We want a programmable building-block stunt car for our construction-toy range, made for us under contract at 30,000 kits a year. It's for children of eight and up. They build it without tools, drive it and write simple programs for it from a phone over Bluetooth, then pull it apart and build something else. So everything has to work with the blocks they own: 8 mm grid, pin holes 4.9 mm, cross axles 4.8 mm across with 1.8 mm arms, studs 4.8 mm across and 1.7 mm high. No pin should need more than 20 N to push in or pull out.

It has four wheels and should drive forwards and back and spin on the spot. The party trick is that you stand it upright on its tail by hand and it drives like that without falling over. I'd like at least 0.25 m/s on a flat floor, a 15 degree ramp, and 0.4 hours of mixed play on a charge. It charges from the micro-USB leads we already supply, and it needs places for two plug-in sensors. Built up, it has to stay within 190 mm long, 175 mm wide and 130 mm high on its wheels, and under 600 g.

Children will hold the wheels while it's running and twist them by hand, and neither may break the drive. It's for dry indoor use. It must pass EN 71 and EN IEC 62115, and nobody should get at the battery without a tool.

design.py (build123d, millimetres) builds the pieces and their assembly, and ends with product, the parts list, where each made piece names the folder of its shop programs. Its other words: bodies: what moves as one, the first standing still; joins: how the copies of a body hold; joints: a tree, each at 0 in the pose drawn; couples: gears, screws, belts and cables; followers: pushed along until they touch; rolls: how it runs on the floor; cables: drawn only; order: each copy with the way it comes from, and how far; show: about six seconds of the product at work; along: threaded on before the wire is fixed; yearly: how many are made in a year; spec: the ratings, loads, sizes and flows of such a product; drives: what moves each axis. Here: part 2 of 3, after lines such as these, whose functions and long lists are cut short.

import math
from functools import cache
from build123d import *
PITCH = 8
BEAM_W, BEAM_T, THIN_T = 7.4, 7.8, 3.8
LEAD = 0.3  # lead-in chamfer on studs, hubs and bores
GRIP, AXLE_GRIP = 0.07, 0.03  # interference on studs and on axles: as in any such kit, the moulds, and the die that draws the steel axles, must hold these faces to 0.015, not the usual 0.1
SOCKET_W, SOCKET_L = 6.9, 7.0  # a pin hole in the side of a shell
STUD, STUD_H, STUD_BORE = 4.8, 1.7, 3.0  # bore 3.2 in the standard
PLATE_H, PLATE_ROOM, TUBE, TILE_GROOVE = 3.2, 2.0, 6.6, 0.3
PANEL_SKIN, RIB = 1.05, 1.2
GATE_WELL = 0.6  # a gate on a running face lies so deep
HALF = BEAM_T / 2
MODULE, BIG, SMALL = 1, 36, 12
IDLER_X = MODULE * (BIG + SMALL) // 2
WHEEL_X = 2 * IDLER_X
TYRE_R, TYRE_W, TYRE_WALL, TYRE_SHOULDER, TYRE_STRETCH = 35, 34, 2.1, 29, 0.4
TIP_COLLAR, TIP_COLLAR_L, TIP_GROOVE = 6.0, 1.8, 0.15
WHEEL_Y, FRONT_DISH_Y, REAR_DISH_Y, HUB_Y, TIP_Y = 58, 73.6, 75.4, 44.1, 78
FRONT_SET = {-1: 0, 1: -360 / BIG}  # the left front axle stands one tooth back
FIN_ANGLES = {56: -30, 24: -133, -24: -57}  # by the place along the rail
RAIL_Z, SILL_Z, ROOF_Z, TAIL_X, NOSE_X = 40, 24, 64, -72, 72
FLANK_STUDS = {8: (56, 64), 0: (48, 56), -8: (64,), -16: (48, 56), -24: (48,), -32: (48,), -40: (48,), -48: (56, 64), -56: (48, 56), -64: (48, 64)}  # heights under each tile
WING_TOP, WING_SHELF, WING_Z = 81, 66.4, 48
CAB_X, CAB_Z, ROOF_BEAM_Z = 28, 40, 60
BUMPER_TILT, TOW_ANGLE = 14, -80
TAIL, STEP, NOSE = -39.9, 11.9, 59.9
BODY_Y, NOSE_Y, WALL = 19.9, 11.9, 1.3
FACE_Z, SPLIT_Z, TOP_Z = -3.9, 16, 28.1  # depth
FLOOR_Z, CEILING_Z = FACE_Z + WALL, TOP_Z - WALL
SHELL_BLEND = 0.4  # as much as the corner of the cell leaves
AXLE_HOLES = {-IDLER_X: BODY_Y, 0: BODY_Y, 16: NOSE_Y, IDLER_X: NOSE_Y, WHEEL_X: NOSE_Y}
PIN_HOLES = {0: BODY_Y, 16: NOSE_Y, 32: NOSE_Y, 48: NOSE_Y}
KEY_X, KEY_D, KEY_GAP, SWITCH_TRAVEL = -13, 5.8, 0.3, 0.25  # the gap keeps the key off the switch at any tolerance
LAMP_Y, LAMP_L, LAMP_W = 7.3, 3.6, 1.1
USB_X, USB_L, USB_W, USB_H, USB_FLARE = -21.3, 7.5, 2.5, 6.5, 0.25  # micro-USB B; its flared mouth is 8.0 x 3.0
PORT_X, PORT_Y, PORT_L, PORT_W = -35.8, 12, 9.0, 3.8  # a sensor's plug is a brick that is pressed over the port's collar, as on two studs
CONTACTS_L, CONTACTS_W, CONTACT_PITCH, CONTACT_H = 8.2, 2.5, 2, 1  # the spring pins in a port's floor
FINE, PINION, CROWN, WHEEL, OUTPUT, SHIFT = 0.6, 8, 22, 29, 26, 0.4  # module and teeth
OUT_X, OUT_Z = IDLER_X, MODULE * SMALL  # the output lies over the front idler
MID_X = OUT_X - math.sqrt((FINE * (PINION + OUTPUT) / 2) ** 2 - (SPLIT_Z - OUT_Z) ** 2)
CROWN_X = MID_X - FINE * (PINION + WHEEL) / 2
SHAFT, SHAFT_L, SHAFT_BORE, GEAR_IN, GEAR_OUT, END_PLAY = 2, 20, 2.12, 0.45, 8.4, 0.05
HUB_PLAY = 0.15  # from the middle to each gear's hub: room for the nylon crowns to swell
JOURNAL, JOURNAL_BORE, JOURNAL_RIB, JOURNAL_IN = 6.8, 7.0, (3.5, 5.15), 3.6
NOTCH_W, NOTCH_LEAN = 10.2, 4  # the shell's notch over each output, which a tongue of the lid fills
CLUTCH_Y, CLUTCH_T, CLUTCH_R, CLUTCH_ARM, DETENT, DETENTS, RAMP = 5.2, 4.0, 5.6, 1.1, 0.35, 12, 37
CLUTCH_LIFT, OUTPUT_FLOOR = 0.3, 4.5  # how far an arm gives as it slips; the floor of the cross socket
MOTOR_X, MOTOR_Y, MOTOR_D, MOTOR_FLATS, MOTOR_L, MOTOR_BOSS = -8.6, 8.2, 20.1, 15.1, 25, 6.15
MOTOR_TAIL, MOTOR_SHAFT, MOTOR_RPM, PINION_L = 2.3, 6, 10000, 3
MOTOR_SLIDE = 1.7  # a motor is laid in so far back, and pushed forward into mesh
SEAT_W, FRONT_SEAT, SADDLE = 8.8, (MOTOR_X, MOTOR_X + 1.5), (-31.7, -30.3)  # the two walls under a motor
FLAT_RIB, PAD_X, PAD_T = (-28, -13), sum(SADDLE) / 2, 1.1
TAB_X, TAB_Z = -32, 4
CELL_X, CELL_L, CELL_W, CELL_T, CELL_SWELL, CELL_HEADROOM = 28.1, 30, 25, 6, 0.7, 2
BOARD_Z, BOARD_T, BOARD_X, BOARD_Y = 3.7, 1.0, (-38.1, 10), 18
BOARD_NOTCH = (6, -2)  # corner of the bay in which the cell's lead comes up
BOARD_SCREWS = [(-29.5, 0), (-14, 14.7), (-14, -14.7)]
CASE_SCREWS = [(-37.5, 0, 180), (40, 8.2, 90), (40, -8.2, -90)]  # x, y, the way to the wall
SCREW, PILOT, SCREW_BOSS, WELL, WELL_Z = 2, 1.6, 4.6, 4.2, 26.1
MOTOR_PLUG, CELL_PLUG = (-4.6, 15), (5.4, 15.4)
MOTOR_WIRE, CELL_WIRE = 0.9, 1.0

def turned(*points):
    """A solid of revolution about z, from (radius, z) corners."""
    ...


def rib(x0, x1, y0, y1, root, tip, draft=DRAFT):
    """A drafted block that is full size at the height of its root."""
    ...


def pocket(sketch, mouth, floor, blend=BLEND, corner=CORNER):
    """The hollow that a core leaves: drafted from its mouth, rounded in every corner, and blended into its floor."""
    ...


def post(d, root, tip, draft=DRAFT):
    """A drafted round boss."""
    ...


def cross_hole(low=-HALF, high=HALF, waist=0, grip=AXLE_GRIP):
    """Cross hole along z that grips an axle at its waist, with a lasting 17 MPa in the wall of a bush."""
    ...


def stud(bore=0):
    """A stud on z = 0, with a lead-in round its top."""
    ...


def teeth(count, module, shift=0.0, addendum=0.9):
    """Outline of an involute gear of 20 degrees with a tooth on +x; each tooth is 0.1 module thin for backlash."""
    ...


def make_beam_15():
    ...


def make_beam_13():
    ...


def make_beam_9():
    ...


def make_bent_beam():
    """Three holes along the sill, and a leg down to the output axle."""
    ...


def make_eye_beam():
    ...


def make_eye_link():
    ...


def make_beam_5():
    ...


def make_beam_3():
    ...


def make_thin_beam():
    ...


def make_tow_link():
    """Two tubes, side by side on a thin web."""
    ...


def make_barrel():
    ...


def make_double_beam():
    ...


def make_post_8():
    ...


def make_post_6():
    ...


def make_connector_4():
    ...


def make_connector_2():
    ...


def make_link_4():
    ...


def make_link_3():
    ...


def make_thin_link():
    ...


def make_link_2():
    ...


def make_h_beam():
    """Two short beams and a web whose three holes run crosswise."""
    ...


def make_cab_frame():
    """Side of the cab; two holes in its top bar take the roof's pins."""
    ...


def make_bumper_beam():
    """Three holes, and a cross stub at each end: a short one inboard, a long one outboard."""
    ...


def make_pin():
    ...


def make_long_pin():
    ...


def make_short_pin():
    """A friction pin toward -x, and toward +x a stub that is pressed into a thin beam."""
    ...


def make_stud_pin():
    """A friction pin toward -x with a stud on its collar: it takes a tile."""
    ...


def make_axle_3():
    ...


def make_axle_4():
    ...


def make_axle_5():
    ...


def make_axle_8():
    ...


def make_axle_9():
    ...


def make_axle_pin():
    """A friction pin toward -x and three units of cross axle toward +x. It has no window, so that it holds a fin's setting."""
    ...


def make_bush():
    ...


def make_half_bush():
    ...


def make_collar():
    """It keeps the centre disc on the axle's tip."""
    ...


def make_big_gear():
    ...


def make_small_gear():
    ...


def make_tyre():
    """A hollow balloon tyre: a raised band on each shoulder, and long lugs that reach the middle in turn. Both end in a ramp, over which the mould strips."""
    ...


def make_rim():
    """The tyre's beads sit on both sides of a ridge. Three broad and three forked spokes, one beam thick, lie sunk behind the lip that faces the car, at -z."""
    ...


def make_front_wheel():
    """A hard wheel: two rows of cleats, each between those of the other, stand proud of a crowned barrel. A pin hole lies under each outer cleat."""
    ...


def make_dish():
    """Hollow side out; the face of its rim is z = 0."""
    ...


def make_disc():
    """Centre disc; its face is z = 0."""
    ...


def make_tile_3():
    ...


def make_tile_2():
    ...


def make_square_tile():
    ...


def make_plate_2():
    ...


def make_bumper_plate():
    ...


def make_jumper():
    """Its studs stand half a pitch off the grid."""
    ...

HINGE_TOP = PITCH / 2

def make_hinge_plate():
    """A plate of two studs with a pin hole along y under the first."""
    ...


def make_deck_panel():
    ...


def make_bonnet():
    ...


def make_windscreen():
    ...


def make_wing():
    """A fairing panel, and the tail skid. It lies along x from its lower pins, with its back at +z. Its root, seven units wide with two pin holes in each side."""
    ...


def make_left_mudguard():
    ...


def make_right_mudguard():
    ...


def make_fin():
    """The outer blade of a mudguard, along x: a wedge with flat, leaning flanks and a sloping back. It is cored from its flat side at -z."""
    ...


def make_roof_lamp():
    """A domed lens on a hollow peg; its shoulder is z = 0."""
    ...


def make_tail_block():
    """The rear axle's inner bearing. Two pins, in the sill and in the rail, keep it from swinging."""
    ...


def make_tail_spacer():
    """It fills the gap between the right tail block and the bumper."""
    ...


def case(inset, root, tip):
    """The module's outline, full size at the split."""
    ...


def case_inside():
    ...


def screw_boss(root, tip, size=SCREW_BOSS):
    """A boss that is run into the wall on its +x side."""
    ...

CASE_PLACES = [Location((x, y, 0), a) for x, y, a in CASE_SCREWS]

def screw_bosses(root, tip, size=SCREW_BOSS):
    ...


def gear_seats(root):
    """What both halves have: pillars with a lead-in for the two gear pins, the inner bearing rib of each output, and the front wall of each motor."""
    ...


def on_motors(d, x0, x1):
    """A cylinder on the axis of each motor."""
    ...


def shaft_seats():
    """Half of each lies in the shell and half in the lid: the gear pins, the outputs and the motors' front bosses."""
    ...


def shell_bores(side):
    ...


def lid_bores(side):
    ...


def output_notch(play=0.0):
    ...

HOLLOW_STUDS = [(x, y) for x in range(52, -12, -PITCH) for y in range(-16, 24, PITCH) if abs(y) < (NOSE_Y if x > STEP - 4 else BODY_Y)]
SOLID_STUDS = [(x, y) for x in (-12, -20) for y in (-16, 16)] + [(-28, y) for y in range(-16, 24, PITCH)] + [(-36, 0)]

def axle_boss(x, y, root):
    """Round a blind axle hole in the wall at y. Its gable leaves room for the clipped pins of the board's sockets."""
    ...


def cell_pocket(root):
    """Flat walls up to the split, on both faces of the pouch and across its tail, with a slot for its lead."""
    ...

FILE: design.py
def make_shell():
    """The studded half of the module, with the key, lamp and socket openings. It holds every inner part in its place before the lid goes on."""
    root, ports = FLOOR_Z - 0.1, [(PORT_X, PORT_Y), (PORT_X, -PORT_Y)]
    with BuildPart() as part:
        add(case(0, SPLIT_Z, FACE_Z))
        add(pocket(case_inside(), SPLIT_Z, FLOOR_Z, SHELL_BLEND), mode=Mode.SUBTRACT)
        add(output_notch(), mode=Mode.SUBTRACT)
        add(gear_seats(root))
        add(cell_pocket(root))
        for s in (1, -1):
            add([axle_boss(x, s * y, root) for x, y in AXLE_HOLES.items()])
            add(rib(7.5, STEP - 0.5, s * 12.2, s * 13.5, root, BOARD_Z))
            add(rib(*SADDLE, s * (MOTOR_Y - SEAT_W / 2), s * (MOTOR_Y + SEAT_W / 2), root, SPLIT_Z - MOTOR_D / 2 + 1.5))
        add(on_motors(MOTOR_D, *SADDLE), mode=Mode.SUBTRACT)
        with Locations(*BOARD_SCREWS):
            add(post(SCREW_BOSS - 0.2, root, BOARD_Z))
            add(post(PILOT + 0.06, BOARD_Z, FLOOR_Z + 0.4), mode=Mode.SUBTRACT)
        add(screw_bosses(root, SPLIT_Z))
        with Locations(*CASE_PLACES):
            add(post(PILOT + 0.1, SPLIT_Z, 8.6), mode=Mode.SUBTRACT)
        add(shaft_seats() + shell_bores(1) + shell_bores(-1), mode=Mode.SUBTRACT)
        for spots, bore in ((HOLLOW_STUDS, STUD_BORE), (SOLID_STUDS, 0)):
            with Locations(*[Location((x, y, FACE_Z), (180, 0, 0)) for x, y in spots]):
                add(stud(bore))
        with BuildSketch(Plane.XY.offset(FACE_Z)):  # a port's collar has rounded ends, a wider middle, and two notches in each side
            with Locations(*ports):
                RectangleRounded(6.2, 14, 2.4)
                Rectangle(7.4, 9.6)
                Rectangle(PORT_W, PORT_L, mode=Mode.SUBTRACT)
                with GridLocations(0, 3.6, 1, 2):
                    Rectangle(PORT_W + 1.7, 1.5, mode=Mode.SUBTRACT)
        extrude(amount=-STUD_H)
        with BuildSketch(Plane.XY.offset(FLOOR_Z)):
            with Locations((KEY_X, 0)):
                Circle(KEY_D / 2 + 0.15)
            with Locations((KEY_X, LAMP_Y), (KEY_X, -LAMP_Y)):
                Rectangle(LAMP_L, LAMP_W + 0.1)
            with Locations((USB_X, 0)):
                add(usb_mouth(USB_FLARE + 0.1))
            with Locations(*ports):
                Rectangle(CONTACTS_W + 0.5, CONTACTS_L + 0.5)
        extrude(amount=-WALL, mode=Mode.SUBTRACT)
        x, y = USB_W / 2 + USB_FLARE + 0.5, USB_L / 2 + USB_FLARE + 0.5
        add(rib(USB_X - x, USB_X + x, -y, y, FLOOR_Z, BOARD_Z - USB_H - 0.2, 30), mode=Mode.SUBTRACT)  # the socket's mouth lies in this recess
        x, y = CONTACTS_W / 2 + 0.25 + LEAD, CONTACTS_L / 2 + 0.25 + LEAD
        add([rib(px - x, px + x, py - y, py + y, FLOOR_Z, FLOOR_Z - 2 * LEAD, 45) for px, py in ports], mode=Mode.SUBTRACT)
    return part.part


def usb_mouth(play=0.0):
    """Micro-USB B: the wide side is toward +x."""
    x, y = USB_W / 2 + play, USB_L / 2 + play
    with BuildSketch() as mouth:
        Polygon((x, -y), (x, y), (0, y), (-x, y - 1), (-x, 1 - y), (0, -y), align=None)
    return mouth.sketch


def make_lid():
    """The other half: it closes the seats of motors, gear pins and outputs. All that reaches down between parts ends in a wedge."""
    root, tail, gap = CEILING_Z + 0.1, MOTOR_X - MOTOR_L - MOTOR_TAIL, MOTOR_Y - MOTOR_FLATS / 2
    with BuildPart() as flat_rib:  # between the motors' flats: it takes their torque
        add(rib(*FLAT_RIB, -gap, gap, root, SPLIT_Z))
        for s in (1, -1):
            split(bisect_by=Plane((0, s * 0.25, SPLIT_Z), z_dir=(0, -s, 0.3)))
    with BuildPart() as back_stop:  # it pushes a motor home against its front wall
        add(rib(TAIL + 0.5, tail, -0.65, 0.65, root, SPLIT_Z + 1.5))
        split(bisect_by=Plane((tail, 0, SPLIT_Z + 3.5), z_dir=(-1, 0, 0.6)))
    with BuildPart() as part:
        add(case(0, SPLIT_Z, TOP_Z))
        add(pocket(case_inside(), SPLIT_Z, CEILING_Z), mode=Mode.SUBTRACT)
        add(gear_seats(root))
        add(flat_rib.part)
        for s in (1, -1):
            add(Pos(0, s * MOTOR_Y) * back_stop.part)
            add(rib(OUT_X - NOTCH_W, OUT_X + NOTCH_W, s * (NOSE_Y - WALL), s * NOSE_Y, SPLIT_Z, OUT_Z) & output_notch(0.1))
            for x, y in PIN_HOLES.items():
                add(rib(x - SOCKET_W / 2, x + SOCKET_W / 2, s * (y - SOCKET_L), s * (y - 0.5), root, SILL_Z - SOCKET_W / 2))
                if x > CELL_X:  # a guard that stops an axle short of the cell, and ends well above the pouch
                    add(rib(x - SOCKET_W / 2, x + SOCKET_W / 2, s * (y - PITCH), s * (y - PITCH - RIB), root, FLOOR_Z + CELL_W + CELL_HEADROOM))
            for x, y in ((7, BODY_Y), (55, NOSE_Y)):  # tabs that locate the shell
                add([rib(x - 0.8, x + 0.8, s * (y - 2.9), s * (y - 0.5), root, SPLIT_Z), rib(x - 0.6, x + 0.6, s * (y - 2.7), s * (y - WALL - 0.1), SPLIT_Z, SPLIT_Z - 2, 4)])
        add(screw_bosses(root, SPLIT_Z))
        add(screw_bosses(root, WELL_Z - WALL, WELL + 2))
        add(CASE_PLACES[0] * screw_boss(TOP_Z, WELL_Z, WELL), mode=Mode.SUBTRACT)  # the rear screw's well is open to the tail
        add([place * post(WELL, TOP_Z, WELL_Z) for place in CASE_PLACES[1:]], mode=Mode.SUBTRACT)
        add([place * post(SCREW + 0.4, SPLIT_Z, WELL_Z) for place in CASE_PLACES], mode=Mode.SUBTRACT)
        add(shaft_seats() + lid_bores(1) + lid_bores(-1), mode=Mode.SUBTRACT)
    return part.part


SWITCH_H, PLUNGER_H, KEY_CROWN = 1.4, 0.5, 0.25
KEY_H = BOARD_Z - SWITCH_H - PLUNGER_H - KEY_GAP - FACE_Z


def make_key():
    """Key cap: its rim is flush with the shell at z = 0, and its flange lies behind the wall. A slight crown lets a fingertip take it through its longest travel."""
    r = KEY_D / 2
    with BuildPart() as part:
        with BuildSketch(Plane.XZ):
            with BuildLine():
                ThreePointArc((0, -KEY_CROWN), (r / 2, -0.75 * KEY_CROWN), (r, 0))
                Polyline((r, 0), (r, WALL), (r + 0.9, WALL), (r + 0.9, WALL + 1), (0, WALL + 1), (0, -KEY_CROWN))
            make_face()
        revolve(axis=Axis.Z)
        add(post(2.4, WALL + 1, KEY_H))
    return part.part


def make_light_guide():
    """Its blade lies in a slit of the shell; its two legs stand on the board, astride an LED."""
    top = BOARD_Z - FACE_Z
    with BuildPart() as part:
        Box(LAMP_L - 0.1, LAMP_W, WALL, align=(Align.CENTER, Align.CENTER, Align.MIN))
        add(rib(-2.6, 2.6, -1.1, 1.1, WALL, top))
        add(rib(-1.4, 1.4, -2, 2, top, top - 1.2), mode=Mode.SUBTRACT)
    return part.part


# The inner gears lie about z, which is the distance from the middle of the car. Teeth, pins, journals and the clutch run in silicone grease.
# A left and a right gear share each pin and meet hub to hub, so the crowns' thrusts cancel and neither can slip out of mesh.
def pinion_teeth(low, high):
    with BuildPart() as part:
        extrude(Pos(0, 0, low) * teeth(PINION, FINE, SHIFT, 0.85), amount=high - low, dir=(0, 0, 1))
    return part.part


def make_pinion():
    """Pressed on the knurled end of the motor's shaft by a flat anvil, which stops on the shaft's tip; the knurl isn't drawn"""
    bore = (SHAFT - 0.08) / 2
    with BuildPart() as part:
        add(pinion_teeth(0, PINION_L))
        add(turned((0, 0), (bore + LEAD, 0), (bore, LEAD), (bore, PINION_L), (0, PINION_L)), mode=Mode.SUBTRACT)
    return part.part


CROWN_BACK, CROWN_FACE, CROWN_TIP, GEAR_HUB = 3.6, 4.9, 6.1, 3.7
CROWN_TOOTH = ((6.3, 1.1, 0.5), (6.9, 1.65, 0.5), (7.6, 1.9, 0.38))  # at each radius, the width of foot and tip


def make_crown_gear():
    """Face teeth for the motor's pinion, and a spur pinion on its back."""
    rim = CROWN_TOOTH[-1][0] + 0.08
    with BuildPart() as tooth:
        for r, foot, tip in CROWN_TOOTH:
            with BuildSketch(Plane.YZ.offset(r)):
                Polygon((-foot / 2, CROWN_FACE), (foot / 2, CROWN_FACE), (tip / 2, CROWN_TIP), (-tip / 2, CROWN_TIP), align=None)
        loft(ruled=True)
    with BuildPart() as part:
        add(pinion_teeth(GEAR_IN, CROWN_BACK))
        add(post(GEAR_HUB, GEAR_IN, HUB_PLAY))
        add(turned((0, CROWN_BACK), (rim, CROWN_BACK), (rim, CROWN_FACE), (0, CROWN_FACE)))
        add(turned((0, CROWN_FACE), (2.1, CROWN_FACE), (2.05, GEAR_OUT - LEAD), (2.05 - LEAD, GEAR_OUT), (0, GEAR_OUT)))
        with PolarLocations(0, CROWN):
            add(tooth.part)
        Cylinder(SHAFT_BORE / 2, 3 * GEAR_OUT, mode=Mode.SUBTRACT)
    return part.part


WHEEL_FACE, WHEEL_HUB, WHEEL_GATE = 3.1, 5.6, (4.3, 0)  # the gate lies in a well beside the hub's thrust face


def make_compound_gear():
    with BuildPart() as part:
        extrude(Pos(0, 0, GEAR_IN) * teeth(WHEEL, FINE, -SHIFT, 1), amount=WHEEL_FACE - GEAR_IN, dir=(0, 0, 1))
        add(post(WHEEL_HUB, GEAR_IN, HUB_PLAY))
        with Locations(WHEEL_GATE):
            add(post(2.2, GEAR_IN, HUB_PLAY + GATE_WELL, 10), mode=Mode.SUBTRACT)
        add(pinion_teeth(WHEEL_FACE, GEAR_OUT - LEAD))
        add(post(GEAR_HUB, GEAR_OUT - LEAD, GEAR_OUT, 30))
        Cylinder(SHAFT_BORE / 2, 3 * GEAR_OUT, mode=Mode.SUBTRACT)
    return part.part


OUTPUT_FACE = GEAR_OUT - 0.4  # its teeth stay off the gear pin's pillar through the whole end float
CUP_D, CUP_FLOOR, CUP_TOP = 13.5, CLUTCH_Y + CLUTCH_T + 0.1, NOSE_Y - WALL - 0.3
CUP_GATE, CUP_WELL = (6.35, 0), 0.7


def vee(tip):
    """A detent, or the nose that sits in it, pointing along +x."""
    depth = tip - CLUTCH_R + 0.25
    side = depth / math.tan(math.radians(RAMP))
    with BuildSketch() as nose:
        Polygon((tip, 0), (tip - depth, side), (tip - depth, -side), align=None)
    return nose.sketch


def make_output_gear():
    """A cup with detents inside, in which the noses of the clutch hub's arms sit."""
    with BuildPart() as part:
        extrude(Pos(0, 0, CLUTCH_Y) * teeth(OUTPUT, FINE, -SHIFT, 1), amount=OUTPUT_FACE - CLUTCH_Y, dir=(0, 0, 1))
        add(post(CUP_D, OUTPUT_FACE, CUP_TOP))
        add(rib(CLUTCH_R + DETENT, CUP_D, -0.9, 0.9, CUP_TOP, CUP_TOP - CUP_WELL, 5), mode=Mode.SUBTRACT)
        with BuildSketch(Plane.XY.offset(CLUTCH_Y)):
            Circle(CLUTCH_R)
            with PolarLocations(0, DETENTS, start_angle=180 / DETENTS):
                add(vee(CLUTCH_R + DETENT))
        extrude(amount=CUP_FLOOR - CLUTCH_Y, mode=Mode.SUBTRACT)
        Cylinder(JOURNAL / 2 + 0.08, 3 * NOSE_Y, mode=Mode.SUBTRACT)
    return part.part


def make_clutch_hub():
    """The output's blind cross socket. Two spokes each carry a leading and a trailing spring arm, so it slips alike both ways.

    Greased (friction 0.1 to 0.15) it lets go at 0.09 to 0.11 N m, just above the motor's stall: 0.15 to 0.18 N m at the rear wheel, and 18 N on the output's open gear.
    Arms and ramps suit a nylon cup that has taken up the damp of a room. Run dry it still slips, at 0.14 to 0.18 N m.
    """
    outer = CLUTCH_R - 0.1
    with BuildPart() as part:
        add([post(JOURNAL, CLUTCH_Y, NOSE_Y), post(JOURNAL, CLUTCH_Y, JOURNAL_IN)])
        with BuildSketch(Plane.XY.offset(CLUTCH_Y)):
            Circle(outer)
            Circle(outer - CLUTCH_ARM, mode=Mode.SUBTRACT)
            Rectangle(1.4, 2 * outer - CLUTCH_ARM)
            with Locations(*[Rot(0, 0, spoke + way * (90 - 180 / DETENTS)) for spoke in (90, 270) for way in (1, -1)]):
                add(vee(CLUTCH_R + DETENT + 0.03))
            Circle(CLUTCH_R + CLUTCH_LIFT, mode=Mode.INTERSECT)
            Rectangle(3 * outer, 1.2, mode=Mode.SUBTRACT)
        extrude(amount=CLUTCH_T)
        add(cross_hole(OUTPUT_FLOOR, NOSE_Y, OUTPUT_FLOOR, 2 * AXLE_GRIP), mode=Mode.SUBTRACT)
    return part.part


def board_outline():
    """With cut-outs for the rear screw's boss, the crown pin's pillars, the motors' seats and the cell's lead."""
    pillar = (CROWN_X - 2.6, CROWN_X + 2.6, 8.0, 11.8)
    cuts = [(*pillar[:2], -pillar[3], -pillar[2]), (pillar[0], BOARD_X[1] + 2, *pillar[2:]), (BOARD_NOTCH[0], BOARD_X[1] + 2, BOARD_NOTCH[1], pillar[3])]
    cuts += [(x0 - 0.3, x1 + 0.3, y - SEAT_W / 2 - 0.3, y + SEAT_W / 2 + 0.3) for x0, x1 in (FRONT_SEAT, SADDLE) for y in (MOTOR_Y, -MOTOR_Y)]
    with BuildSketch() as outline:
        with Locations((sum(BOARD_X) / 2, 0)):
            RectangleRounded(BOARD_X[1] - BOARD_X[0], 2 * BOARD_Y, 1)
        with Locations((CASE_SCREWS[0][0] - 3, 0)):
            SlotCenterToCenter(6, SCREW_BOSS + 0.6, mode=Mode.SUBTRACT)
        for x0, x1, y0, y1 in cuts:
            with Locations(((x0 + x1) / 2, -(y0 + y1) / 2)):  # the board's y is the car's -y
                RectangleRounded(x1 - x0, y1 - y0, 0.6, mode=Mode.SUBTRACT)
    return outline.sketch


def make_board():
    """Its parts are on top, but for the sockets of the motors and the cell; it is fitted upside down, with its top toward the studded face."""
    with BuildPart() as part:
        extrude(board_outline(), amount=BOARD_T)
        with Locations(*BOARD_SCREWS):
            Cylinder(1.1, 3 * BOARD_T, mode=Mode.SUBTRACT)
    return part.part


# ---- Bought parts
UP = (Align.CENTER, Align.CENTER, Align.MIN)


def make_motor():
    """Size 130 can, shaft along +z from its front face; the two tabs stand on the flat at +y."""
    with BuildPart() as part:
        with BuildSketch():
            Circle(MOTOR_D / 2)
            Rectangle(MOTOR_D + 1, MOTOR_FLATS, mode=Mode.INTERSECT)
        extrude(amount=-MOTOR_L)
        add([turned((0, 0), (MOTOR_BOSS / 2, 0), (MOTOR_BOSS / 2, 1.7), (0, 1.7)), turned((0, -MOTOR_L), (5, -MOTOR_L), (5, -MOTOR_L - MOTOR_TAIL), (0, -MOTOR_L - MOTOR_TAIL))])
        with Locations(*[(x, MOTOR_FLATS / 2, TAB_X - MOTOR_X) for x in (TAB_Z, -TAB_Z)]):
            Box(1.6, 4, 0.4)
        add(turned((0, 2), (1.03, 2), (1.03, -2), (6.1, -2), (6.1, -20), (1.03, -20), (1.03, -25.6), (0, -25.6)), mode=Mode.SUBTRACT)
    return part.part


def make_rotor():
    return turned((0, MOTOR_SHAFT), (0.8, MOTOR_SHAFT), (1, MOTOR_SHAFT - 0.2), (1, -2.2), (5.8, -2.2), (5.8, -19.8), (1, -19.8), (1, -25.4), (0, -25.4))


def make_gear_pin():
    return turned((0, 0), (0.8, 0), (1, 0.2), (1, SHAFT_L - 0.2), (0.8, SHAFT_L), (0, SHAFT_L))


def tapping_screw(length):
    with BuildPart() as part:
        add(turned((0, -length), (0.2, -length), (1, 1.6 - length), (1, 0), (1.9, 0), (1.9, 0.96), (1.3, 1.66), (0, 1.66)))
        with Locations((0, 0, 1.66)):
            Box(2, 0.45, 1.6, mode=Mode.SUBTRACT)
            Box(0.45, 2, 1.6, mode=Mode.SUBTRACT)
    return part.part


def make_case_screw():
    return tapping_screw(16)


def make_board_screw():
    return tapping_screw(6)


def make_cell():
    with BuildPart() as part:
        Box(CELL_L, CELL_T, CELL_W, align=(Align.MIN, Align.CENTER, Align.MIN))
        fillet(part.edges().filter_by(Axis.X), 1.2)
    return part.part


def make_foam_pad():
    """Along the cell's upper edge, as the lid squeezes it, from 6 to 4.4: by 27 %."""
    with BuildPart() as part:
        Box(CELL_L - 2, 5, CEILING_Z - FLOOR_Z - CELL_W, align=UP)
    return part.part


def make_motor_pad():
    """Stuck under the lid, it presses both cans into their saddles, and gives from 1.1 to 0.75: by 32 %."""
    with BuildPart() as part:
        Box(4.5, 26, PAD_T, align=UP)
    return part.part


def make_switch():
    with BuildPart() as part:
        Box(2.8, 4.2, SWITCH_H, align=UP)
        with Locations((0, 0, 0.45)):
            Cylinder(0.95, SWITCH_H, align=UP, mode=Mode.SUBTRACT)
    return part.part


def make_plunger():
    return turned((0, 0.45 + SWITCH_TRAVEL), (0.9, 0.45 + SWITCH_TRAVEL), (0.9, SWITCH_H + PLUNGER_H), (0, SWITCH_H + PLUNGER_H))


def make_usb_socket():
    with BuildPart() as part:
        extrude(usb_mouth(), amount=USB_H)
        extrude(Pos(0, 0, USB_H - 0.5) * usb_mouth(USB_FLARE), amount=0.5)
        extrude(Pos(0, 0, 2.6) * usb_mouth(-0.3), amount=5, mode=Mode.SUBTRACT)
        with Locations((0.3, 0, 0)):
            Box(0.6, 5, USB_H - 0.8, align=UP)
    return part.part


def header(ways, pitch, ends, width, height):
    """A shrouded socket, its row along y, with a keyway on +x; its solder pins aren't drawn"""
    length = (ways - 1) * pitch + ends
    with BuildPart() as part:
        Box(width, length, height, align=UP)
        with Locations((0, 0, 1.2)):
            Box(width - 1, length - 1, height, align=UP, mode=Mode.SUBTRACT)
        with Locations((width / 2, 0, 1.2)):
            Box(1.2, 1.2, height, align=UP, mode=Mode.SUBTRACT)
        with GridLocations(0, pitch, 1, ways):
            Cylinder(0.25, height - 1, align=UP)
    return part.part


def plug(ways, pitch, ends, width, height):
    length, tall = (ways - 1) * pitch + ends, height + PLUG_GRIP - 1.2
    with BuildPart() as part:
        with Locations((0, 0, 1.2)):
            Box(width - 1, length - 1, tall, align=UP)
        with Locations((width / 2 - 0.5, 0, 1.2)):
            Box(1, 1, tall, align=UP)
        with GridLocations(0, pitch, 1, ways):
            Cylinder(0.25, height - 0.8, align=UP, mode=Mode.SUBTRACT)
    return part.part


PH, EH = (2.0, 3.9, 4.5, 6.0), (2.5, 5.0, 3.8, 6.0)  # JST: pitch, length beyond the pins, width, height
PLUG_GRIP = 2  # a plug stands so far out of its socket


def make_port_socket():
    """A row of four spring pins; the top of their housing is the floor of the port."""
    top = BOARD_Z - FACE_Z
    with BuildPart() as part:
        Box(CONTACTS_W, CONTACTS_L, top, align=UP)
        with GridLocations(0, CONTACT_PITCH, 1, 4):
            add(turned((0, top), (0.45, top), (0.45, top + CONTACT_H - 0.3), (0.15, top + CONTACT_H), (0, top + CONTACT_H)))
    return part.part


def make_motor_socket():
    return header(2, *PH)


def make_motor_plug():
    return plug(2, *PH)


def make_cell_socket():
    return header(3, *EH)


def make_cell_plug():
    return plug(3, *EH)


# ---- The pose: the car leans back until the top edge of its wing meets the floor
WING_BACK = HALF - TAIL_X - WHEEL_X
LEAN = math.degrees(math.asin(TYRE_R / math.hypot(WING_BACK, WING_TOP)) - math.atan2(WING_BACK, WING_TOP))
STAND = Pos(0, 0, TYRE_R) * Rot(-LEAN, 0, 0) * Location(Plane((0, 0, WHEEL_X), x_dir=(0, 0, 1), z_dir=(0, 1, 0)))


def spot(*point):
    return [round(v, 4) for v in (STAND * Pos(*point)).position]


def way(*direction):
    return [round(v, 6) for v in (STAND * Pos(*direction)).position - STAND.position]


def heading(angle):
    return (math.cos(math.radians(angle)), 0, math.sin(math.radians(angle)))


def at(x, y, z, angle=0, side=None):
    """The place of a piece whose z points outboard, and whose x is angle above straight ahead."""
    return Location(Plane((x, y, z), x_dir=heading(angle), z_dir=(0, side or math.copysign(1, y), 0)))


def upright(x, y, z):
    """The same, with the piece's y toward the roof."""
    return at(x, y, z, 180 if y > 0 else 0)


def along(x, y, z, side, angle=0):
    """The place of a pin or axle across the car."""
    return Location(Plane((x, y, z), x_dir=(0, side, 0), z_dir=heading(angle)))


def meshed(angle, toward, own, other):
    """How a gear stands that meshes with one at angle, and lies in the direction toward from it."""
    return toward + 180 + 180 / other - (angle - toward) * own / other


# ---- The building instructions. Each call places one copy, and notes its body, its joins and its step.
places, bodies, joins, steps, pins = {}, {"frame": []}, [], [], []


def copy_of(name, place, body="frame"):
    places.setdefault(name, []).append(STAND * place)
    copy = f"{name}-{len(places[name])}"
    bodies.setdefault(body, []).append(copy)
    return copy


def step(copies, come, travel):
    return {"put": copies, "from": way(*come), "travel": travel}


def put(name, place, come, travel=20, body="frame", on=(), how="press", into=steps):
    copy = copy_of(name, place, body)
    joins.extend([copy, other, how] for other in on)
    into.append(step([copy], come, travel))
    return copy


def pin(name, place, back, front, pivot=False):
    """A friction pin whose collar lies between the copies at its back and those at its front.

    A bead snaps behind the beam at each end. The ribs alone grip the middle beam of a long pin, and hold the setting of a pivot:
    bumper, headlamps and fins can be turned by hand against 10 to 20 N mm a pin, but are listed as fixed
    """
    copy = copy_of(name, place)
    ends = back[:1] + front
    joins.extend([copy, other, "press" if name == "Short pin" and other in front else "snap"] for other in ends)
    joins.extend([copy, other, "press"] for other in back[1:] + (ends if pivot else []))
    pins.append((copy, Plane(place).x_dir, back, front, (2 if "long" in name.lower() else 1) * PITCH + 1))


def with_pins(order):
    """Each pin goes in just before the first piece on the second side of its collar."""
    when = {copy: k for k, s in enumerate(order) for copy in s.get("put", [])}
    before = {}
    for copy, axis, back, front, travel in pins:
        first = [min(when.get(c, 0) for c in side) for side in (back, front)]
        come = axis if first[0] < first[1] else -axis
        before.setdefault((max(first), tuple(round(v, 3) for v in come), travel), []).append(copy)
    return [s for k, last in enumerate(order) for s in [*[step(c, come, travel) for (j, come, travel), c in before.items() if j == k], last]]


SIDES = {-1: "right", 1: "left"}
ABOVE, BELOW, AHEAD, LEFT = (0, 0, 1), (0, 0, -1), (1, 0, 0), (0, 1, 0)
MID_TURN = meshed(0, math.degrees(math.atan2(SPLIT_Z - OUT_Z, MID_X - OUT_X)), OUTPUT, PINION)
CROWN_TURN = meshed(MID_TURN, 180, WHEEL, PINION)
PINION_TURN = -math.radians((CROWN_TURN - 180 + 180 / CROWN) % (360 / CROWN) - 180 / CROWN) * CROWN / PINION + math.pi / PINION
IDLER_TURN = 180 / SMALL
car = {s: {} for s in SIDES}  # the copies of each side that later steps build on

# The drive module, as the factory builds it
board_steps, lid_steps = [], []
under = lambda x, y: Pos(x, y, BOARD_Z) * Rot(180, 0, 0)
board = put("Board", Pos(0, 0, BOARD_Z + BOARD_T) * Rot(180, 0, 0), ABOVE, into=board_steps)
switch = copy_of("Key switch", under(KEY_X, 0))
plunger = copy_of("Key plunger", under(KEY_X, 0), "plunger")
joins.append([switch, board, "solder"])
board_steps.append(step([switch, plunger], BELOW, 10))
put("USB socket", under(USB_X, 0), BELOW, on=[board], how="solder", into=board_steps)
cell_place = Location((*CELL_PLUG, BOARD_Z + BOARD_T), -90)
cell_socket = put("Cell socket", cell_place, ABOVE, on=[board], how="solder", into=board_steps)
for s in SIDES:
    put("Port socket", under(PORT_X, s * PORT_Y), BELOW, on=[board], how="solder", into=board_steps)
    car[s]["socket"] = put("Motor socket", Pos(MOTOR_PLUG[0], s * MOTOR_PLUG[1], BOARD_Z + BOARD_T), ABOVE, on=[board], how="solder", into=board_steps)

shell = put("Shell", Pos(), ABOVE)
key = put("Key", Pos(KEY_X, 0, FACE_Z), ABOVE, 25, "key")
for s in SIDES:
    put("Light guide", Pos(KEY_X, s * LAMP_Y, FACE_Z), ABOVE, 25)
steps += [{"group": "board", "steps": board_steps}, step(["@board"], ABOVE, 25)]
steps.append(step([copy_of("Board screw", Pos(x, y, BOARD_Z + BOARD_T)) for x, y in BOARD_SCREWS], ABOVE, 20))
cell = put("Cell", Pos(CELL_X, 0, FLOOR_Z), ABOVE, 25)
put("Foam pad", Pos(CELL_X + CELL_L / 2, 0, FLOOR_Z + CELL_W), ABOVE, on=[cell], how="glue")
for s, side in SIDES.items():
    aside = []
    car[s]["hub"] = put("Clutch hub", at(OUT_X, 0, OUT_Z, 0, s), (0, s, 0), 10, f"{side} output", into=aside)
    car[s]["output"] = put("Output gear", at(OUT_X, 0, OUT_Z, 0, s), (0, s, 0), 10, f"{side} output", into=aside)
    steps += [{"group": f"{side} output", "steps": aside}, step([f"@{side} output"], ABOVE, 20)]
for x, name, angle, group in ((MID_X, "Compound gear", MID_TURN, "compound"), (CROWN_X, "Crown gear", CROWN_TURN, "crown")):
    aside = []
    put("Gear pin", at(x, -SHAFT_L / 2, SPLIT_Z, side=1), ABOVE, into=aside)
    for s, side in SIDES.items():
        car[s][group] = put(name, at(x, 0, SPLIT_Z, angle, s), (0, s, 0), 12, f"{side} {group}", into=aside)
    steps += [{"group": group, "steps": aside}, step([f"@{group}"], ABOVE, 20)]  # held by the ends of its pin; the teeth roll into mesh
for s, side in SIDES.items():
    c, seat = car[s], Location(Plane((MOTOR_X, s * MOTOR_Y, SPLIT_Z), x_dir=(0, 0, -s), z_dir=AHEAD))
    c["motor"], c["rotor"] = copy_of("Motor", seat), copy_of("Rotor", seat, f"{side} motor")
    aside = [{"put": [c["motor"], c["rotor"]]}]
    tooth = (0, s * math.cos(PINION_TURN), -math.sin(PINION_TURN))
    flush = Location(Plane((MOTOR_X + MOTOR_SHAFT - PINION_L, s * MOTOR_Y, SPLIT_Z), x_dir=tooth, z_dir=AHEAD))
    c["pinion"] = put("Pinion", flush, AHEAD, 10, f"{side} motor", [c["rotor"]], into=aside)
    steps += [{"group": f"{side} motor", "steps": aside}, {"put": [f"@{side} motor"], "path": [way(-MOTOR_SLIDE, 0, 0), way(0, 0, 25)]}]
    put("Motor plug", Pos(MOTOR_PLUG[0], s * MOTOR_PLUG[1], BOARD_Z + BOARD_T), ABOVE, on=[c["socket"]])
put("Cell plug", cell_place, ABOVE, on=[cell_socket])
lid = put("Lid", Pos(), ABOVE, into=lid_steps)
put("Motor pad", Pos(PAD_X, 0, CEILING_Z - PAD_T), BELOW, on=[lid], how="glue", into=lid_steps)
steps += [{"group": "lid", "steps": lid_steps}, step(["@lid"], ABOVE, 20)]
steps.append(step([copy_of("Case screw", Pos(x, y, WELL_Z)) for x, y, _ in CASE_SCREWS], ABOVE, 20))

# The nose: two beams on the module carry a link, and this the hinges of the bumper
LINK_X = NOSE_X - PITCH
BUMPER = Location(Plane((NOSE_X, 0, 0), x_dir=LEFT, z_dir=heading(BUMPER_TILT)))
car[-1]["nose"] = put("Nose beam", at(LINK_X, -16, SILL_Z, 180), (0, -1, 0))
top_axle = put("Axle 5", along(LINK_X, 0, SILL_Z, 1), LEFT, on=[car[-1]["nose"]])
put("Bush", at(LINK_X, -8, SILL_Z), LEFT, 35, on=[top_axle])
link = put("Connector 4", at(LINK_X, 0, 0, 90), LEFT, 30, on=[top_axle])
put("Bush", at(LINK_X, 8, SILL_Z), LEFT, on=[top_axle])
car[1]["nose"] = put("Nose beam", at(LINK_X, 16, SILL_Z, 180), LEFT, on=[top_axle])
low_axle = put("Axle 3", along(LINK_X, 0, 0, 1), LEFT, on=[link])
for s in SIDES:
    out = (0, s, 0)
    for x in (32, 48):
        pin("Pin", along(x, s * 12, SILL_Z, s), [lid], [car[s]["nose"]])
    arm = put("Connector 2", at(LINK_X, s * 8, 0), out, on=[low_axle])
    spacer = put("Tow link", at(NOSE_X, -16, 0, TOW_ANGLE), out) if s < 0 else put("Nose barrel", at(NOSE_X, 16, 0), out)
    car[s]["hinge"] = put("Hinge plate", BUMPER * Pos(s * 24, 0, 0) * Rot(0, 0, 90), out)
    pin("Blue long pin", along(NOSE_X, s * 20, 0, s, 90), [arm, spacer], [car[s]["hinge"]], pivot=True)


def build_gear_train(s):
    """Tail block, axles and the six outer gears of one side."""
    c, side, out = car[s], SIDES[s], (0, s, 0)
    c["block"] = put("Tail block", upright(-WHEEL_X, s * 0.1, 0), out)
    if s < 0:
        c["spacer"] = put("Tail spacer", upright(-64, s * 0.1, 0), out)
    shafts = (  # body, x, z, the axle and its middle, its angle, the gear, a bush inboard of it
        ("output", OUT_X, OUT_Z, "Axle 4", OUTPUT_FLOOR + 16, 0, "Small gear", True),
        ("front", WHEEL_X, 0, "Axle 9", TIP_Y - 35.9, FRONT_SET[s], "Big gear", True),
        ("front idler", IDLER_X, 0, "Axle 4", 22, IDLER_TURN, "Small gear", True),
        ("middle", 0, 0, "Axle 3", 26, 0, "Big gear", False),
        ("rear idler", -IDLER_X, 0, "Axle 3", 26, IDLER_TURN, "Small gear", False),
        ("wheels", -WHEEL_X, 0, "Axle 8", TIP_Y - 31.9, 0, "Big gear", False),
    )
    for name, x, z, axle_name, y, angle, gear, bush in shafts:
        body, reach = f"{side} {name}", 70 if abs(x) == WHEEL_X else 26
        c[name, "axle"] = put(axle_name, along(x, s * y, z, s, angle), out, 18, body, [c["hub"]] if name == "output" else [])
        if bush:
            put("Bush", at(x, s * 16, z, angle), out, reach, body, [c[name, "axle"]])
        c[name, "gear"] = put(gear, at(x, s * 24, z, angle), out, reach, body, [c[name, "axle"]])


def build_flank(s):
    """The beams of one side, layer by layer outward."""
    c, out = car[s], (0, s, 0)
    flat = lambda name, x, y, z, angle=0, travel=20, on=(): put(name, at(x, s * y, z, angle, -1), out, travel, on=on)
    across_at = lambda name, x, y, z, back, front: pin(name, along(x, s * y, z, s), back, front)
    barrel = flat("Barrel", 16, 16, SILL_Z)
    sill = flat("Beam 15", TAIL_X, 24, SILL_Z)
    tail_barrel = flat("Barrel", -WHEEL_X, 24, RAIL_Z)
    double = flat("Double beam", -16, 24, 32)
    c["cab"] = cab = put("Cab frame", upright(CAB_X, s * 24, CAB_Z), out)
    side_beam = flat("Side beam", -WHEEL_X, 32, 0, travel=55)
    bent = flat("Bent beam", OUT_X, 32, SILL_Z)
    inner_strut = flat("Beam 3", -WHEEL_X, 32, 8, 90)
    risers = {x: flat("Beam 3", x, 32, 16, 90) for x in (-8, 8)}
    cap = flat("Barrel", -16, 32, 32)
    rail = flat("Beam 13", -64, 32, RAIL_Z)
    cab_barrel = flat("Barrel", 40, 32, RAIL_Z)
    c["post"] = tail_post = flat("Post 8", TAIL_X, 32, 0, 90, on=[c["bumper"]] if s > 0 else [])
    h_beam = put("H beam", at(0, s * 40, 16), out)
    front_strut = flat("Front strut", 40, 40, 0, 90)
    outer_strut = flat("Beam 3", -WHEEL_X, 40, 0, 90, travel=45)  # the rear axle runs in its lowest hole
    front_rail = flat("Beam 9", 8, 40, RAIL_Z)
    ties = {x: flat("Flank tie", x, 40, RAIL_Z, 90) for x in (-8, -40)}
    rear_double = flat("Double beam", TAIL_X, 40, RAIL_Z)
    c["front rail"] = fender_rail = flat("Beam 5", 24, 48, RAIL_Z)
    c["rear rail"] = rear_rail = flat("Eye beam", -64, 48, RAIL_Z)
    c["waist"] = waist = flat("Eye beam", -64, 48, 48)
    c["flanks"] = flanks = [flat("Flank beam", x, 48, 56) for x in (-16, -64)]
    c["held"] = (cab, front_rail, fender_rail, rear_double)
    across_at("Pin", 0, 20, SILL_Z, [lid], [sill])
    across_at("Long pin", 16, 20, SILL_Z, [lid, barrel], [sill])
    for z, outer in ((SILL_Z, [inner_strut, sill]), (RAIL_Z, [rail, tail_barrel])):
        pin("Long pin", along(-WHEEL_X, s * 20, z, -s), outer, [c["block"]])
    for z in (8, 16):
        across_at("Pin", -WHEEL_X, 36, z, [inner_strut], [outer_strut])
    across_at("Pin", OUT_X, 28, SILL_Z, [sill], [bent])
    across_at("Long pin", 40, 36, SILL_Z, [sill, bent], [front_strut])
    across_at("Pin", 40, 36, 0, [side_beam], [front_strut])
    if s < 0:
        across_at("Pin", -64, 20, SILL_Z, [c["spacer"]], [sill])
    across_at("Pin", TAIL_X, 28, SILL_Z, [sill], [tail_post])
    for x, riser in risers.items():
        across_at("Pin", x, 28, SILL_Z, [sill], [riser])
        across_at("Pin", x, 36, 0, [side_beam], [h_beam])
        across_at("Long pin", x, 36, 32, [double, riser], [h_beam])
    across_at("Blue pin", -16, 28, 32, [double], [cap])
    across_at("Blue pin", -16, 28, RAIL_Z, [double], [rail])
    across_at("Long pin", 8, 36, RAIL_Z, [double, rail], [front_rail])
    across_at("Blue long pin", 16, 36, RAIL_Z, [cab, rail], [front_rail])
    across_at("Blue long pin", 40, 36, RAIL_Z, [cab, cab_barrel], [front_rail])
    across_at("Long pin", 32, 44, RAIL_Z, [rail, front_rail], [fender_rail])
    for (x, tie), flank in zip(ties.items(), flanks):
        across_at("Pin", x, 36, RAIL_Z, [rail], [tie])
        across_at("Pin", x, 44, 56, [tie], [flank])
    across_at("Pin", -8, 44, 48, [ties[-8]], [waist])
    across_at("Pin", -48, 44, 48, [rear_double], [waist])
    across_at("Blue long pin", -56, 44, RAIL_Z, [rail, rear_double], [rear_rail])

# The right side, then all that spans the car, then the left side
for s in SIDES:
    build_gear_train(s)
    if s < 0:
        build_flank(s)
        stub = lambda side: Location(Plane((TAIL_X, side * PITCH, 0), x_dir=(0, side, 0), z_dir=ABOVE))
        right_bumper = put("Bumper beam", stub(-1), LEFT, on=[car[-1]["post"]])
        tail_link = put("Link 4", at(TAIL_X, 0, 0, 90), LEFT, on=[right_bumper])
        car[1]["bumper"] = put("Bumper beam", stub(1), LEFT, on=[tail_link])
        windscreen = put("Windscreen", Location(Plane((40, 0, CAB_Z), x_dir=BELOW, z_dir=AHEAD)), LEFT)
        bonnet = put("Bonnet", Pos(60, 0, RAIL_Z), LEFT)
        wing = put("Wing", Location(Plane((TAIL_X, 0, WING_Z), x_dir=ABOVE, z_dir=(-1, 0, 0))), LEFT)
        decks = {x: put("Deck panel", Pos(x, 0, ROOF_Z), LEFT) for x in (-8, -48)}
build_flank(1)
for s in SIDES:
    cab, front_rail, fender_rail, rear_double = car[s]["held"]
    for z in (CAB_Z - PITCH, CAB_Z + PITCH):
        pin("Pin", along(40, s * 20, z, s, 90), [windscreen], [cab])
    pin("Blue long pin", along(48, s * 44, RAIL_Z, s), [bonnet, front_rail], [fender_rail])
    pin("Pin", along(NOSE_X, s * 36, RAIL_Z, s), [bonnet], [front_rail])
    pin("Long pin", along(TAIL_X, s * 36, WING_Z, s, 90), [wing, car[s]["post"]], [rear_double])
    pin("Pin", along(TAIL_X, s * 28, WING_Z + PITCH, s, 90), [wing], [car[s]["post"]])
    for (x, deck), flank in zip(decks.items(), car[s]["flanks"]):
        for dx in (-PITCH, PITCH):
            pin("Pin", along(x + dx, s * 44, ROOF_Z, s), [deck], [flank])

# The cab's roof: four cross beams between thin beams, a ledge of two thin beams on each side, and a lamp bar
standing = lambda x, y, z, toward=ABOVE: Location(Plane((x, y, z), x_dir=toward, z_dir=AHEAD))
roof_under, roof_top = ROOF_BEAM_Z - PITCH / 2, ROOF_BEAM_Z + PITCH / 2
thin = lambda x, y, z: put("Thin beam", Pos(x, y, z), ABOVE)
crosswise = lambda name, holes, x, z: put(name, Location((x, -(holes - 1) * PITCH / 2, z), 90), ABOVE)
seats = {s: thin(24, s * 24, roof_under - PITCH / 4) for s in SIDES}
roof = {x: crosswise(f"Roof beam {holes}", holes, x, ROOF_BEAM_Z) for x, holes in ((16, 13), (24, 13), (32, 9), (40, 9))}
sides = {s: put("Roof connector", Pos(32, s * 40, ROOF_BEAM_Z), ABOVE) for s in SIDES}
lamp_bar = crosswise("Roof beam 13", 13, 40, ROOF_BEAM_Z + PITCH)
for s in SIDES:
    rack = thin(16, s * 24, roof_top + PITCH / 4)
    for x in (24, 32):
        pin("Long pin", standing(x, s * 24, CAB_Z + 1.5 * PITCH, BELOW), [rack, roof[x], seats[s]], [car[s]["cab"]])
    pin("Short pin", standing(40, s * 24, roof_under, BELOW), [roof[40]], [seats[s]])
    pin("Short pin", standing(16, s * 24, roof_top), [roof[16]], [rack])
    for y, below in ((16, roof[40]), (40, sides[s])):
        pin("Pin", standing(40, s * y, roof_top), [below], [lamp_bar])
    for y in (40, 48):
        ledge = thin(16, s * y, roof_top + PITCH / 4)
        for x in (16, 24):
            pin("Short pin", standing(x, s * y, roof_top), [roof[x]], [ledge])
        put("Roof lamp", Pos(32, s * y, roof_top + HALF), ABOVE, on=[ledge])
    place = Location(Plane((40, s * 48, ROOF_BEAM_Z), x_dir=(0, s, 0), z_dir=AHEAD))
    holder = put("Hinge plate", place, BELOW, 9)
    pin("Pin", standing(40, s * 48, roof_top), [holder], [lamp_bar], pivot=True)
    put("Headlamp", place * Pos(PITCH / 2, 0, HINGE_TOP), AHEAD, on=[holder])

# Front bumper
front = heading(BUMPER_TILT)
layer = lambda y, k, turn=0: BUMPER * Pos(y, PITCH, HINGE_TOP + k * PLATE_H) * Rot(0, 0, turn)
jumper = put("Jumper plate", layer(0, 0), front, on=[car[s]["hinge"] for s in SIDES])
long_plate = put("Bumper plate", layer(-4, 1), front, on=[jumper])
end_plate = put("End plate", layer(32, 1, 90), front)
put("End tile", layer(-32, 2, 90), front, on=[long_plate])
for y in (-20, -4, 12, 28):
    put("Square tile", layer(y, 2), front, on=[long_plate, end_plate] if y > 24 else [long_plate])

# Tiles, mudguards and wheels
for s, side in SIDES.items():
    c, out, studs = car[s], (0, s, 0), {}
    for x, heights in FLANK_STUDS.items():
        studs[x] = [copy_of("Stud pin", along(x, s * 52, z, s)) for z in heights]
        joins += [[copy, c["waist"] if z == 48 else c["flanks"][x < -16], "snap"] for copy, z in zip(studs[x], heights)]
    steps.append(step([copy for under_tile in studs.values() for copy in under_tile], out, 9))
    for x, under_tile in studs.items():
        put("Short tile" if x > 0 else "Tile", at(x, s * 52, 60 if x > 0 else 56, 90), out, on=under_tile)
    # Behind the rear tyre a link lies along the rail, on an axle pin whose collar is under the double beam
    shaft = copy_of("Axle pin", along(TAIL_X, s * 36, RAIL_Z, s))
    joins += [[shaft, c["post"], "snap"], [shaft, c["post"], "press"]]
    steps.insert(next(k for k, done in enumerate(steps) if c["post"] in done.get("put", [])) + 1, step([shaft], out, 10))
    next(done for done in steps if c["held"][3] in done.get("put", []))["travel"] = 30
    put("Bush", at(TAIL_X, s * 48, RAIL_Z), out, 26, on=[shaft])
    end_link = put("Tail link", at(TAIL_X, s * 56, RAIL_Z), out, on=[shaft])
    pin("Blue long pin", along(TAIL_X + PITCH, s * 52, RAIL_Z, s), [c["held"][3], c["rear rail"]], [end_link])
    guard = put(f"{side.capitalize()} mudguard", Pos(0, 0, RAIL_Z), out)
    pin("Pin", along(-32, s * 52, RAIL_Z, s), [c["rear rail"]], [guard])
    pin("Blue long pin", along(-48, s * 52, RAIL_Z, -s, 90), [guard], [c["rear rail"]])
    for x, angle in FIN_ANGLES.items():
        if x < 0:
            seat, stack = c["rear rail"], [("Link 3", 56), ("Link 3", 64), ("Fin", 72)]
        else:
            seat, stack = c["front rail"], [("Eye link", 56), ("Thin link", 62), ("Thin link", 66), ("Fin", 72)]
        shaft = put("Axle pin", along(x, s * 52, RAIL_Z, s, angle), out, 10, on=[seat])
        joins.append([shaft, seat, "snap"])
        for name, y in stack:
            put(name, at(x, s * y, RAIL_Z, angle), out, 26, on=[shaft])
    for name, x, dish_y in (("front", WHEEL_X, FRONT_DISH_Y), ("wheels", -WHEEL_X, REAR_DISH_Y)):
        body, on, angle = f"{side} {name}", [c[name, "axle"]], FRONT_SET[s] if x > 0 else 0
        if x > 0:
            put("Bush", at(x, s * 40, 0, angle), out, 45, body, on)
            put("Front wheel", at(x, s * WHEEL_Y, 0, angle + 45 + 45 * s), out, 40, body, on)
        else:
            put("Half bush", along(x, s * (HUB_Y + THIN_T / 2), 0, s), out, 40, body, on)
            wheel = []
            rim = put("Rim", at(x, s * WHEEL_Y, 0), out, 40, body, on, into=wheel)
            c["tyre"] = put("Tyre", at(x, s * WHEEL_Y, 0), out, 35, body, [rim], into=wheel)
            steps += [{"group": f"{side} wheel", "steps": wheel}, step([f"@{side} wheel"], out, 40)]
        put("Dish", at(x, s * dish_y, 0, angle), out, 20, body, on)
        put("Disc", at(x, s * dish_y, 0, angle), out, 15, body, on)
        put("Collar", along(x, s * (dish_y + TIP_COLLAR_L / 2), 0, s, angle), out, 8, body, on)

if __name__ == "__main__":
    copies = lambda name, piece: [place * piece for place in places[name]]
    assembly = Compound(children=[
        *copies("Shell", make_shell()),  # Shell
        *copies("Lid", make_lid()),  # Lid
        *copies("Key", make_key()),  # Key
        *copies("Light guide", make_light_guide()),  # Light guide
        *copies("Board", make_board()),  # Board
        *copies("Pinion", make_pinion()),  # Pinion
        *copies("Crown gear", make_crown_gear()),  # Crown gear
        *copies("Compound gear", make_compound_gear()),  # Compound gear
        *copies("Output gear", make_output_gear()),  # Output gear
        *copies("Clutch hub", make_clutch_hub()),  # Clutch hub
        *copies("Big gear", make_big_gear()),  # Big gear
        *copies("Small gear", make_small_gear()),  # Small gear
        *copies("Axle 3", make_axle_3()),  # Axle 3
        *copies("Axle 4", make_axle_4()),  # Axle 4
        *copies("Axle 5", make_axle_5()),  # Axle 5
        *copies("Axle 8", make_axle_8()),  # Axle 8
        *copies("Axle 9", make_axle_9()),  # Axle 9
        *copies("Axle pin", make_axle_pin()),  # Axle pin
        *copies("Bush", make_bush()),  # Bush
        *copies("Half bush", make_half_bush()),  # Half bush
        *copies("Collar", make_collar()),  # Collar
        *copies("Pin", make_pin()),  # Pin
        *copies("Blue pin", make_pin()),  # Blue pin
        *copies("Long pin", make_long_pin()),  # Long pin
        *copies("Blue long pin", make_long_pin()),  # Blue long pin
        *copies("Short pin", make_short_pin()),  # Short pin
        *copies("Stud pin", make_stud_pin()),  # Stud pin
        *copies("Front wheel", make_front_wheel()),  # Front wheel
        *copies("Rim", make_rim()),  # Rim
        *copies("Tyre", make_tyre()),  # Tyre
        *copies("Dish", make_dish()),  # Dish
        *copies("Disc", make_disc()),  # Disc
        *copies("Side beam", make_beam_15()),  # Side beam
        *copies("Beam 15", make_beam_15()),  # Beam 15
        *copies("Bent beam", make_bent_beam()),  # Bent beam
        *copies("Beam 13", make_beam_13()),  # Beam 13
        *copies("Beam 9", make_beam_9()),  # Beam 9
        *copies("Eye beam", make_eye_beam()),  # Eye beam
        *copies("Eye link", make_eye_link()),  # Eye link
        *copies("Beam 5", make_beam_5()),  # Beam 5
        *copies("Front strut", make_beam_5()),  # Front strut
        *copies("Beam 3", make_beam_3()),  # Beam 3
        *copies("Flank tie", make_beam_3()),  # Flank tie
        *copies("Tow link", make_tow_link()),  # Tow link
        *copies("Barrel", make_barrel()),  # Barrel
        *copies("Nose barrel", make_barrel()),  # Nose barrel
        *copies("Double beam", make_double_beam()),  # Double beam
        *copies("Flank beam", make_double_beam()),  # Flank beam
        *copies("H beam", make_h_beam()),  # H beam
        *copies("Cab frame", make_cab_frame()),  # Cab frame
        *copies("Post 8", make_post_8()),  # Post 8
        *copies("Nose beam", make_post_6()),  # Nose beam
        *copies("Link 4", make_link_4()),  # Link 4
        *copies("Link 3", make_link_3()),  # Link 3
        *copies("Thin link", make_thin_link()),  # Thin link
        *copies("Connector 4", make_connector_4()),  # Connector 4
        *copies("Connector 2", make_connector_2()),  # Connector 2
        *copies("Tail link", make_link_2()),  # Tail link
        *copies("Bumper beam", make_bumper_beam()),  # Bumper beam
        *copies("Tail block", make_tail_block()),  # Tail block
        *copies("Tail spacer", make_tail_spacer()),  # Tail spacer
        *copies("Hinge plate", make_hinge_plate()),  # Hinge plate
        *copies("Jumper plate", make_jumper()),  # Jumper plate
        *copies("Bumper plate", make_bumper_plate()),  # Bumper plate
        *copies("End plate", make_plate_2()),  # End plate
        *copies("Headlamp", make_tile_2()),  # Headlamp
        *copies("Square tile", make_square_tile()),  # Square tile
        *copies("End tile", make_tile_2()),  # End tile
        *copies("Short tile", make_tile_2()),  # Short tile
        *copies("Tile", make_tile_3()),  # Tile
        *copies("Deck panel", make_deck_panel()),  # Deck panel
        *copies("Bonnet", make_bonnet()),  # Bonnet
        *copies("Windscreen", make_windscreen()),  # Windscreen
        *copies("Wing", make_wing()),  # Wing
        *copies("Roof beam 13", make_beam_13()),  # Roof beam 13
        *copies("Roof beam 9", make_beam_9()),  # Roof beam 9
        *copies("Roof connector", make_connector_2()),  # Roof connector
        *copies("Thin beam", make_thin_beam()),  # Thin beam
        *copies("Roof lamp", make_roof_lamp()),  # Roof lamp
        *copies("Left mudguard", make_left_mudguard()),  # Left mudguard
        *copies("Right mudguard", make_right_mudguard()),  # Right mudguard
        *copies("Fin", make_fin()),  # Fin
        *copies("Motor", make_motor()),  # Motor
        *copies("Rotor", make_rotor()),  # Rotor
        *copies("Gear pin", make_gear_pin()),  # Gear pin
        *copies("Case screw", make_case_screw()),  # Case screw
        *copies("Board screw", make_board_screw()),  # Board screw
        *copies("Cell", make_cell()),  # Cell
        *copies("Foam pad", make_foam_pad()),  # Foam pad
        *copies("Motor pad", make_motor_pad()),  # Motor pad
        *copies("Key switch", make_switch()),  # Key switch
        *copies("Key plunger", make_plunger()),  # Key plunger
        *copies("USB socket", make_usb_socket()),  # USB socket
        *copies("Port socket", make_port_socket()),  # Port socket
        *copies("Motor socket", make_motor_socket()),  # Motor socket
        *copies("Motor plug", make_motor_plug()),  # Motor plug
        *copies("Cell socket", make_cell_socket()),  # Cell socket
        *copies("Cell plug", make_cell_plug()),  # Cell plug
    ])

ORANGE, BLUE = "#f0671e plastic", "#1f4f9e plastic"
BLACK, CHARCOAL, GREY = "#1c1c1e plastic", "#303032 plastic", "#58585b plastic"
WHITE, YELLOW, POM = "white plastic", "clear yellow plastic", "acetal (POM)"
made = lambda folder, finish, material="ABS": {"folder": folder, "material": material, "finish": finish}
bought = lambda name, finish, grams: {"bought": name, "finish": finish, "grams": grams}
MOTOR = f"size 130 brushed DC motor 3.7 V with knurled shaft {MOTOR_SHAFT} long, {MOTOR_RPM} rpm and 0.14 A free, 1.7 A and 5.0 mN m stalled"
SWITCH = "tactile switch KMR2, 4.2 x 2.8 x 1.9 SMD, 2 N, 50 mA"

KEY_TRAVEL = KEY_GAP + SWITCH_TRAVEL
slide = lambda name, travel, holder: {"name": name, "type": "slide", "on": "frame", "moves": name, "at": spot(KEY_X, 0, FACE_Z), "axis": way(*ABOVE), "range": [0, travel], "holds_by": holder}
# The key lies loose between the shell and the switch, whose dome pushes it back
joints = [slide("key", KEY_TRAVEL, "hand"), slide("plunger", SWITCH_TRAVEL, [switch, plunger])]
couples, cables = [], []
for s, side in SIDES.items():
    c = car[s]
    train = (  # from the rear wheel back to the motor: body, x, y, z, the copy that meshes, its teeth toward the wheel and toward the motor
        ("wheels", -WHEEL_X, 32, 0, c["wheels", "gear"], BIG, BIG),
        ("rear idler", -IDLER_X, 32, 0, c["rear idler", "gear"], SMALL, SMALL),
        ("middle", 0, 32, 0, c["middle", "gear"], BIG, BIG),
        ("front idler", IDLER_X, 32, 0, c["front idler", "gear"], SMALL, SMALL),
        ("front", WHEEL_X, 32, 0, c["front", "gear"], BIG, BIG),
        ("output", OUT_X, 11, OUT_Z, c["output", "gear"], SMALL, OUTPUT),
        ("compound", MID_X, 5, SPLIT_Z, c["compound"], PINION, WHEEL),
        ("crown", CROWN_X, 5, SPLIT_Z, c["crown"], PINION, CROWN),
        ("motor", MOTOR_X, MOTOR_Y, SPLIT_Z, c["pinion"], PINION, PINION),
    )
    for k, (name, x, y, z, gear, count, _) in enumerate(train):
        joints.append({"name": f"{side} {name}", "type": "hinge", "on": "frame", "moves": f"{side} {name}", "at": spot(x, s * y, z), "axis": way(*(AHEAD if name == "motor" else LEFT))})
        if k:
            other = train[k - 1 - (name == "output")]
            couples.append({"follows": f"{side} {name}", "drive": f"{side} {other[0]}", "ratio": -other[6] / count * (s if name == "motor" else 1),
                            "between": [gear, c["output"] if name == "compound" else other[4]]})

# Supply rails:
#   VBAT 3.7 V, 2.7 A peak, from the protected 350 mAh cell (3.5 A) by three wires of 0.2 mm2 (plus, minus, thermistor) to the socket BT1 (3 A); it feeds bridges and regulators.
#   VBUS 5 V, 0.2 A, from the micro-USB socket J2 to the charger U3.
#   +3V0, 20 mA, from the regulator U4 to the Bluetooth controller U1.
#   PORT_3V0, 50 mA, from the short-proof regulator U5 to the sensor ports J5 and J6, whose signals reach U1 through 1 k each, behind clamp diodes.
# The left and right motor hang on two bridges of four MOSFETs each, by two wires of 0.13 mm2 each to J3 and J4 (2 A). The two switches of a leg can't be on together.
# U1 reads each bridge's shunt: it holds a motor to 1.2 A by the duty, and cuts it off after 0.5 s over 1 A (a stall) or 30 s over 0.6 A.
# There are no brakes and encoders: U1 ramps each change of speed, and at rest a bridge shorts its motor. The key SW1 is the stop: on the key, a lost link,
# a low cell or while charging, U1 lets all gates fall
wire = lambda d, finish, *points: {"d": d, "finish": finish, "through": [["frame", spot(*p), way(*to)] for p, to in points]}
plug_top, lane = BOARD_Z + BOARD_T + PH[3] + PLUG_GRIP, MOTOR_Y + MOTOR_FLATS / 2 + 1.3
for s in SIDES:
    for finish, k in (("red PVC", 1), ("black PVC", -1)):
        x, y = MOTOR_PLUG[0], s * (MOTOR_PLUG[1] - k * PH[0] / 2)
        arch = plug_top + 5 + k
        cables.append(wire(MOTOR_WIRE, finish, ((TAB_X + 0.2, s * lane, SPLIT_Z + k * TAB_Z), AHEAD), ((x - 5 - k, s * (lane - 0.3 - 0.3 * k), arch), AHEAD), ((x, y, plug_top), BELOW)))
# The cell's lead runs along the floor under the gears, comes up in the board's bay and arches into its plug
for finish, k in (("red PVC", -1), ("black PVC", 0), ("white PVC", 1)):
    x, y, z = BOARD_NOTCH[0] + 2.2 + 1.2 * k, 8.9 - 0.2 * k, 1.0 - 1.1 * k
    cables.append(wire(CELL_WIRE, finish, ((CELL_PLUG[0] + k * EH[0], CELL_PLUG[1], plug_top), ABOVE), ((x - 0.2 + 0.5 * k, 12.1, plug_top + 3.6), (0.4 - 0.2 * k, -1, 0)), ((x, y, plug_top), BELOW),
                       ((x, y, z + 4), BELOW), ((x, y - 4.4, z), (0, -1, 0)), ((x + 5, 0, z), AHEAD), ((CELL_X, 0, z), AHEAD)))

# A stalled motor is held to 1.2 A, and gives 3.5 mN m. Of this times RATIO, 72 % pass the inner gears and 55 % of that the outer ones
# (output axle 0.9, four meshes 0.85, idlers 0.89 and 0.85, middle axle 0.95): 0.13 N m at the rear wheel. The rated torque takes 0.54 A, at 60 % of the free speed that is listed.
RATED, PEAK = 0.05, 0.13
